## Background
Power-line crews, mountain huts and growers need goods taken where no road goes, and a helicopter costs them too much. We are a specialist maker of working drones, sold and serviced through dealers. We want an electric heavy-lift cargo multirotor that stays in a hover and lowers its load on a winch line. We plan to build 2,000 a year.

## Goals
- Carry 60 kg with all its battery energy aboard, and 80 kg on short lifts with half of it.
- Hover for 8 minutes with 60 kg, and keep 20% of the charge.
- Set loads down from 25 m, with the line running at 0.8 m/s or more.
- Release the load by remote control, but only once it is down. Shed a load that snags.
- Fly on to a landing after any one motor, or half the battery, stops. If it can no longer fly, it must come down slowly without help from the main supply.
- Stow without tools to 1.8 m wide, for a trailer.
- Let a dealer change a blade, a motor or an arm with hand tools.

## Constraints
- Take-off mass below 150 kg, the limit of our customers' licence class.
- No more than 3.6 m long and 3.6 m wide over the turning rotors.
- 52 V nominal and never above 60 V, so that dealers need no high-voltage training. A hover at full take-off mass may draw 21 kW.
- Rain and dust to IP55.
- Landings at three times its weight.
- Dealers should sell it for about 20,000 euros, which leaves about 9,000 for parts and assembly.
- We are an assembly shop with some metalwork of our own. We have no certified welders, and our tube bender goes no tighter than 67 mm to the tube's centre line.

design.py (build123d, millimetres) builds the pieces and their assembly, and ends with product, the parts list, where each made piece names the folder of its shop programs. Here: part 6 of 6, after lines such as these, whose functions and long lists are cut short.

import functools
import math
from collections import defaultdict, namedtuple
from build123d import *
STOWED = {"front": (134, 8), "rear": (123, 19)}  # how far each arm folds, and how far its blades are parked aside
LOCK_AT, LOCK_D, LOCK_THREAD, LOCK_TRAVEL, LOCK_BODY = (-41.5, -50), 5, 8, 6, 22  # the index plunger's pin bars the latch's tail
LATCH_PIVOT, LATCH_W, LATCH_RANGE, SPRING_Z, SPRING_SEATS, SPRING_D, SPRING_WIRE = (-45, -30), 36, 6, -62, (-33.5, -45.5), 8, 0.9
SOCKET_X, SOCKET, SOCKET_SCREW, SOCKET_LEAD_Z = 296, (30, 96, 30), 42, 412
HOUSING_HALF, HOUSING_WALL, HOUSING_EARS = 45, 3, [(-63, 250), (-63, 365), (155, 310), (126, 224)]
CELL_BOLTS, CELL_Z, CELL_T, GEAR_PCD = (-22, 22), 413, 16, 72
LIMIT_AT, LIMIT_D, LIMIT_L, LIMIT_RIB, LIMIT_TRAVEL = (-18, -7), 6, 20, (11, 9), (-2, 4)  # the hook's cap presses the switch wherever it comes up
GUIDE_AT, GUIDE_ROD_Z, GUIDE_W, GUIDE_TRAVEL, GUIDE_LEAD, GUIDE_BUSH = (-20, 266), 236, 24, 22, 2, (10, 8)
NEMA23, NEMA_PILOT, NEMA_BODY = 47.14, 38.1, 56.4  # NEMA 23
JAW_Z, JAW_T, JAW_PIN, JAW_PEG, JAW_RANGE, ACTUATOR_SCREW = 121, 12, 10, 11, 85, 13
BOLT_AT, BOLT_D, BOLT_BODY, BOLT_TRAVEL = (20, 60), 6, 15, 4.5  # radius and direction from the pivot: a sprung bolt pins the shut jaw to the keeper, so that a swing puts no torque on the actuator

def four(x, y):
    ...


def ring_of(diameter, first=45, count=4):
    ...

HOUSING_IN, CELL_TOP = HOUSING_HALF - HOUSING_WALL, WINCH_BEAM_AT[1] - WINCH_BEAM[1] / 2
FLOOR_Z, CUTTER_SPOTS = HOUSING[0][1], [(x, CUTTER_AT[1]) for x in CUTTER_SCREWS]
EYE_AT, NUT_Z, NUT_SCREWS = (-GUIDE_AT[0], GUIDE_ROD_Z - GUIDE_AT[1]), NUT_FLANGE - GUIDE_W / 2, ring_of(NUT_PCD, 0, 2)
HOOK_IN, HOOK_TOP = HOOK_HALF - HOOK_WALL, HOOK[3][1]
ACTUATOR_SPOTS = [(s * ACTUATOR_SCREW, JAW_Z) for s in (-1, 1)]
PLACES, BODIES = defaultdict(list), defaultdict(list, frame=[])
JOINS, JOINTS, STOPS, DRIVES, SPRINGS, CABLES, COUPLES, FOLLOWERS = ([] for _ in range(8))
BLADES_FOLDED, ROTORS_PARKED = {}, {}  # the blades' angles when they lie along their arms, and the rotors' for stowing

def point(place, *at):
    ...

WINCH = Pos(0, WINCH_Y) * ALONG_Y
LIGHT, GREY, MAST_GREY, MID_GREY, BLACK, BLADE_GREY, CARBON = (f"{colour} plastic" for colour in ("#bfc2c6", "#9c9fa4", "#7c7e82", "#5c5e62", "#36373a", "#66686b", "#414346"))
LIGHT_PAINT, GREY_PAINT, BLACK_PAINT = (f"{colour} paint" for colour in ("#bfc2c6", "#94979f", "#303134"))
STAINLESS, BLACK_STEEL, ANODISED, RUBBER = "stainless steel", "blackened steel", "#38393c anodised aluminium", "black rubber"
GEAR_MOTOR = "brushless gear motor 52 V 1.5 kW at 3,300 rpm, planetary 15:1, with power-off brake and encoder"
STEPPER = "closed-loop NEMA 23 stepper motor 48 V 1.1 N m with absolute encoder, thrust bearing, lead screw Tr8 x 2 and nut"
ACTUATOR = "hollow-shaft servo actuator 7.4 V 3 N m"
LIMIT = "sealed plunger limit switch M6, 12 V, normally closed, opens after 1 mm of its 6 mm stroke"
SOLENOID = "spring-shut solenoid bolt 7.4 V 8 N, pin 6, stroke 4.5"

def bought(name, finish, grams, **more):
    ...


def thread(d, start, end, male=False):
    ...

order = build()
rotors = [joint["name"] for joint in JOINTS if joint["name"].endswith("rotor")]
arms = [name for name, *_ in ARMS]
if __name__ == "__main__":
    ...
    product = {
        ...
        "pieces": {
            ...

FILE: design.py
            "Gear motor": bought(GEAR_MOTOR, BLACK_PAINT, 2300, threads=[thread(5, (x, y, -HOUSING_HALF), (x, y, -HOUSING_HALF - 12)) for x, y in ring_of(GEAR_PCD)]),
            "Gear motor shaft": bought(GEAR_MOTOR, "steel", 300),
            "Drum key": bought("parallel key DIN 6885 6 x 6 x 48", "steel", 13),
            "Line coil": bought("polyethylene winch line 3 mm x 32 m, wound", "grey nylon", 170),
            "Stepper": bought(STEPPER, BLACK_PAINT, 680, threads=[thread(4, (x, y, -HOUSING_HALF), (x, y, -HOUSING_HALF - 7)) for x, y in four(NEMA23 / 2, NEMA23 / 2)]),
            "Lead screw": bought(STEPPER, STAINLESS, 40),
            "Lead nut": bought(STEPPER, "brass", 12, threads=[thread(3, (x, y, NUT_Z), (x, y, -GUIDE_W / 2)) for x, y in NUT_SCREWS]),
            "Line eyelet": bought("polished stainless eyelet 8 x 4", STAINLESS, 2, material="stainless steel 304", set=True),
            "Guide bush": bought("PTFE-lined bush ISO 3547 8 x 10 x 8", "tin", 1.6, material="steel"),
            "Fairlead": bought("polished stainless oval fairlead 50 x 6, for a 4 mm wall", STAINLESS, 85, material="stainless steel 316"),
            "Line cutter": bought("hot-wire line cutter for lines to 4 mm, with its own protected cell and thermistor, and two firing inputs that must both be live", BLACK, 70, threads=[thread(3, (x, y, -HOUSING_IN), (x, y, 7 - HOUSING_IN)) for x, y in CUTTER_SPOTS]),
            "Dock coil": bought("potted wireless charging transmitter 12 V 5 W, oval coil on ferrite", BLACK, 15),
            "Limit switch": bought(LIMIT, STAINLESS, 3, threads=[thread(LIMIT_D, (0, 0, 2.5), (0, 0, LIMIT_L), True)]),
            "Limit switch plunger": bought(LIMIT, STAINLESS, 0.6),
            "Guide rod": {"bought": "ISO2338 8x80", "finish": STAINLESS},
            "Load cell": bought("load cell 200 kg with foot flange, compensated for moments to 100 N m", ANODISED, 200),
            "Winch driver": bought("potted servo drive 80 V 50 A with brake, stepper and 12 V outputs, load cell and limit inputs, and one wire led straight through to the line cutter", BLACK, 120),
            "Jaw actuator": bought(ACTUATOR, BLACK, 70, threads=[thread(3, (x, 0, -HOOK_IN), (x, 0, 6 - HOOK_IN)) for x, _ in ACTUATOR_SPOTS]),
            "Jaw actuator output": bought(ACTUATOR, "steel", 20),
            "Jaw solenoid": bought(SOLENOID, "zinc steel", 16),
            "Jaw bolt": bought(SOLENOID, STAINLESS, 4),
            "Jaw pin": {"bought": "ISO2338 10x70", "finish": STAINLESS},
            "Line pin": {"bought": "ISO2338 6x40", "finish": STAINLESS},
            "Hook receiver": bought("radio receiver and driver with protected 7.4 V cell, thermistor and charger", BLACK, 55),
            "Hook coil": bought("wireless charging coil 58 mm on ferrite, 5 W, with film aerial", BLACK, 12),
            "Hook button": bought("sealed push button 14 mm", "#e08a1e plastic", 8),
            "Cell stack": bought("seven lithium pouch cells 41 Ah in series, 26 V, in a foam sleeve", "aluminium", 6400),
            "Battery manager": bought("14-cell protection unit 52 V 600 A, 1,200 A for 10 s, with fuse, pre-charge, switch, current sensor, thermistors and CAN", BLACK, 620),
            "Foam pad": bought("self-adhesive foam pad 80 x 30 x 8", "black foam", 2, material="foam"),
            "Battery seal": bought("self-adhesive closed-cell foam strip 4 x 2", "black foam", 1.5, material="foam"),
            "Socket seal": bought("self-adhesive closed-cell foam strip 3 x 2", "black foam", 0.3, material="foam"),
            "Parachute seal": bought("self-adhesive closed-cell foam strip 3 x 2", "black foam", 1, material="foam"),
            "Grommet 8": bought("rubber grommet 8", RUBBER, 0.3, material="rubber EPDM"),
            "Grommet 14": bought("rubber grommet 14", RUBBER, 0.6, material="rubber EPDM"),
            "Grommet 18": bought("rubber grommet 18", RUBBER, 0.8, material="rubber EPDM"),
            "Grommet 48": bought("rubber grommet 48", RUBBER, 4, material="rubber EPDM"),
            "Cable bush": bought("rubber cable bush 26 x 38", RUBBER, 5, material="rubber EPDM"),
            "Battery plug": bought("keyed blade plug 60 V 600 A, 1,200 A for 10 s, with four signal contacts and sealed posts", BLACK, 210),
            "Battery socket": bought("keyed blade socket 60 V 600 A, 1,200 A for 10 s, with four signal contacts, finger-safe and drained; its insert floats 2 mm", BLACK, 190, threads=[thread(4, (0, s * SOCKET_SCREW, 0), (0, s * SOCKET_SCREW, 8)) for s in (-1, 1)]),
            "Battery button": bought("sealed push button 16 mm with four-segment LED ring", BLACK, 10),
            "Insert M5": {"bought": "INSERT M5x8"},
            "Thumb screw": bought("knurled thumb screw M5 x 12 with locking patch", BLACK_STEEL, 10, threads=[thread(5, (0, 0, 0), (0, 0, -12), True)]),
            "Lock nut M3": {"bought": "ISO10511 M3", "finish": STAINLESS},
            "Lock nut M5": {"bought": "ISO7040 M5", "finish": BLACK_STEEL},
            "Flange nut M8": bought("flange lock nut DIN 6926 M8, A4-80", STAINLESS, 7, material="stainless steel 316", threads=[thread(8, (0, 0, 0), (0, 0, 9.2))]),
            "Lock nut M10": {"bought": "ISO7040 M10", "finish": BLACK_STEEL},
            "Button screw M3x8": {"bought": "ISO7380 M3x8", "finish": STAINLESS},
            "Button screw M3x10": {"bought": "ISO7380 M3x10", "finish": STAINLESS},
            "Button screw M3x16": {"bought": "ISO7380 M3x16", "finish": STAINLESS},
            "Button screw M4x12": {"bought": "ISO7380 M4x12", "finish": STAINLESS},
            "Button screw M4x40": {"bought": "ISO7380 M4x40", "finish": STAINLESS},
            "Button screw M5x16": {"bought": "ISO7380 M5x16", "finish": BLACK_STEEL},
            "Button screw M5x40": {"bought": "ISO7380 M5x40", "finish": BLACK_STEEL},
            "Button screw M6x30": {"bought": "ISO7380 M6x30", "finish": BLACK_PAINT},  # class 10.9, coated with black zinc flake
            "Screw M3x10": {"bought": "ISO4762 M3x10", "finish": STAINLESS},
            "Screw M3x12": {"bought": "ISO4762 M3x12", "finish": STAINLESS},
            "Screw M3x16": {"bought": "ISO4762 M3x16", "finish": STAINLESS},
            "Screw M3x20": {"bought": "ISO4762 M3x20", "finish": STAINLESS},
            "Screw M3x6": {"bought": "ISO4762 M3x6", "finish": STAINLESS},
            "Screw M3x8": {"bought": "ISO4762 M3x8", "finish": STAINLESS},
            "Screw M4x10": {"bought": "ISO4762 M4x10", "finish": STAINLESS},
            "Screw M4x12": {"bought": "ISO4762 M4x12", "finish": STAINLESS},
            "Screw M4x16": {"bought": "ISO4762 M4x16", "finish": BLACK_STEEL},
            "Screw M4x40": {"bought": "ISO4762 M4x40", "finish": BLACK_STEEL},
            "Screw M4x50": {"bought": "ISO4762 M4x50", "finish": STAINLESS},
            "Screw M4x8": {"bought": "ISO4762 M4x8", "finish": STAINLESS},
            "Screw M5x10": {"bought": "ISO4762 M5x10", "finish": STAINLESS},
            "Screw M5x12": {"bought": "ISO4762 M5x12", "finish": STAINLESS},
            "Screw M5x14": {"bought": "ISO4762 M5x14", "finish": BLACK_STEEL},
            "Screw M5x16": {"bought": "ISO4762 M5x16", "finish": BLACK_STEEL},
            "Screw M5x22": {"bought": "ISO4762 M5x22", "finish": BLACK_STEEL},
            "Screw M5x35": {"bought": "ISO4762 M5x35", "finish": STAINLESS},
            "Screw M5x45": {"bought": "ISO4762 M5x45", "finish": BLACK_STEEL},
            "Screw M5x75": {"bought": "ISO4762 M5x75", "finish": STAINLESS},
            "Screw M5x8": {"bought": "ISO4762 M5x8", "finish": STAINLESS},
            "Screw M6x16": {"bought": "ISO4762 M6x16", "finish": STAINLESS},
            "Screw M6x20": {"bought": "ISO4762 M6x20", "finish": "zinc steel"},  # class 10.9, coated with zinc flake; tightened to 12 N m
            "Screw M6x30": {"bought": "ISO4762 M6x30", "finish": STAINLESS},
            "Screw M6x90": {"bought": "ISO4762 M6x90", "finish": STAINLESS},
            "Screw M8x12": {"bought": "ISO4762 M8x12", "finish": STAINLESS},
            "Tapping screw 2.9x13": {"bought": "TAPPING 2.9x13", "finish": STAINLESS},
            "Tapping screw 2.9x25": {"bought": "TAPPING 2.9x25", "finish": STAINLESS},
            "Tapping screw 3.5x25": {"bought": "TAPPING 3.5x25", "finish": STAINLESS},
            "Tapping screw 3.5x9.5": {"bought": "TAPPING 3.5x9.5", "finish": BLACK_STEEL},
            "Tapping screw 4.2x13": {"bought": "TAPPING 4.2x13", "finish": STAINLESS},
        },
        # Every screw in a tapped hole goes in with locking compound.
        "bodies": BODIES, "joins": JOINS, "joints": JOINTS, "stops": STOPS, "couples": COUPLES, "followers": FOLLOWERS, "springs": SPRINGS, "drives": DRIVES,
        "tools": [{"on": "Front hook shell-1", "at": point(WINCH, 0, JAW_Z - 49, 0), "payload_kg": 80}],  # the jaw opens once the load is set down; a snagged load is shed by the line cutter
        "carries": [{"on": ["Hook jaw-1"], "newtons": 785}],
        "balances": True,
        # Rails
        #   52 V, 400 A in a loaded hover and 1,200 A for seconds: two packs, each behind its own fuse and switch, and either good for all of it; keyed, sealed and drained sockets,
        #     70 mm2 cables in pairs, two bus bars. A pack is switched on by its button once its pilot loop is closed, and pre-charges the bus. An empty socket wears its cap.
        #   On the plus bar: a 200 A fuse for each arm, 60 A for the winch, and 7.5 A for each of the hub's two inlets. Each inlet has its own leads, socket, clamp and converter.
        #   12 V, 1 A, twice: the first converter gives the flight board's first feed, parachute, altimeter and safety loop, each behind a fuse; the second its second feed.
        #     Either keeps the hub's own controller alive. Radio, vision computer and work lamp hang on the first inlet, fused apart.
        #   12 V in each arm: its power module's own supply, for controller board, position lamp and latch switch. 12 V and 48 V in the winch: its driver's.
        #   ARMED, 12 V, 50 mA: through the safety plug and a fuse each to the controller boards and the winch driver. On the ground, pulling the plug takes the enable from all gate
        #     drivers, and the winch's brake falls in. From take-off to landing each controller board holds its enable from its own 12 V, so that no one contact stops a motor.
        #   5 V and 3.3 V: on the flight board, for satellite antennas, compass and its own sensors. 7.4 V, 3 A: the hook's cell, charged in the dock. Line cutter and parachute have their own cells.
        # Drivers and inputs
        #   8 rotor motors, 80 A rated and 175 A peak, sensorless: half a power module (2 x 200 A, with 1.9 mF across its link) each, by three 10 mm2 leads with ring lugs. A module hangs on
        #     the bus bars by two 25 mm2 cables, red to its wide tab, and on its controller board by two 15-way cables; the board on the hub by the arm's 5-way cable.
        #     Two CAN buses each join the flight board to two opposite arms, and are terminated at both ends. A serial line backs up each, and runs in the other one's cable.
        #   Winch motor (33 A rated, 50 A peak), its brake and its encoder: winch driver, by the 10 mm cable. Line guide's stepper with its encoder, load cell, limit switch, dock coil
        #     and line cutter: winch driver, a cable each. The driver hangs on the bus bars by two 6 mm2 cables. It creeps the last metre, and stops and takes its zero at the limit switch;
        #     the drum's encoder is the second limit.
        #   Winch driver, both packs (charge, current, cell voltages, heat), parachute and altimeter: the hub's service CAN bus, by 4-way cables; the winch driver's has a fifth wire. The hub has a line to the flight board in both cables.
        #   The line cutter fires only when both its inputs are live: the winch driver's, on its own reading of the load cell, and the flight board's, which the hub puts on that fifth wire.
        #   Jaw actuator, jaw bolt's solenoid, hook button and hook coil with its aerial: the hook's receiver, a lead each.
        #   Safety plug: the hub, by its 2-way cable. Work lamp: the hub. 4 position lamps: MOSFETs on the controller boards.
        #   4 latch switches: their arms' controller boards. They bar arming until each arm is spread and hooked.
        #   3 cameras (GMSL), radar and lidar (Ethernet): the vision computer, which sends video to the radio by Ethernet, and obstacles to the flight board by a serial line.
        #   2 satellite antennas and the compass: the flight board, by 4-way cables. Radio: the flight board, by a serial line through the hub. 2 radio antennas: the radio, by coaxial cables.
        "cables": CABLES,
        "order": order,
        "show": [
            {"move": {**dict.fromkeys(rotors, 720), "radar": 360}, "seconds": 1, "steady": True},
            {"move": {**dict.fromkeys(rotors, 1440), "radar": 720, "drum": 60, "line guide": 15, "jaw bolt": BOLT_TRAVEL}, "seconds": 1, "steady": True},
            {"move": {**dict.fromkeys(rotors, 1800), "radar": 900, "jaw": JAW_RANGE}, "seconds": 0.5, "steady": True},
            {"move": {**dict.fromkeys(rotors, 2520), "radar": 1260, "drum": 0, "line guide": 0, "jaw": 0}, "seconds": 1, "steady": True},
            {"move": {"jaw bolt": 0, **BLADES_FOLDED, **{rotor: 2520 + aside for rotor, aside in ROTORS_PARKED.items()}}, "seconds": 0.9},
            {"move": {f"{arm} lock": LOCK_TRAVEL for arm in arms}, "seconds": 0.3},
            {"move": {f"{arm} latch": LATCH_RANGE for arm in arms}, "seconds": 0.3},
            *({"move": {f"{arm} fold": angle for arm in arms if arm.startswith(end)}, "seconds": 0.9} for end, (angle, _) in STOWED.items()),
        ],
        "spec": {"grams": 89400, "volts": 52, "watts": 21000, "ip": 55},  # each module is sealed by itself, the bars are insulated, and the hub is coated and has sealed sockets; the shells shed rain and drain
    }
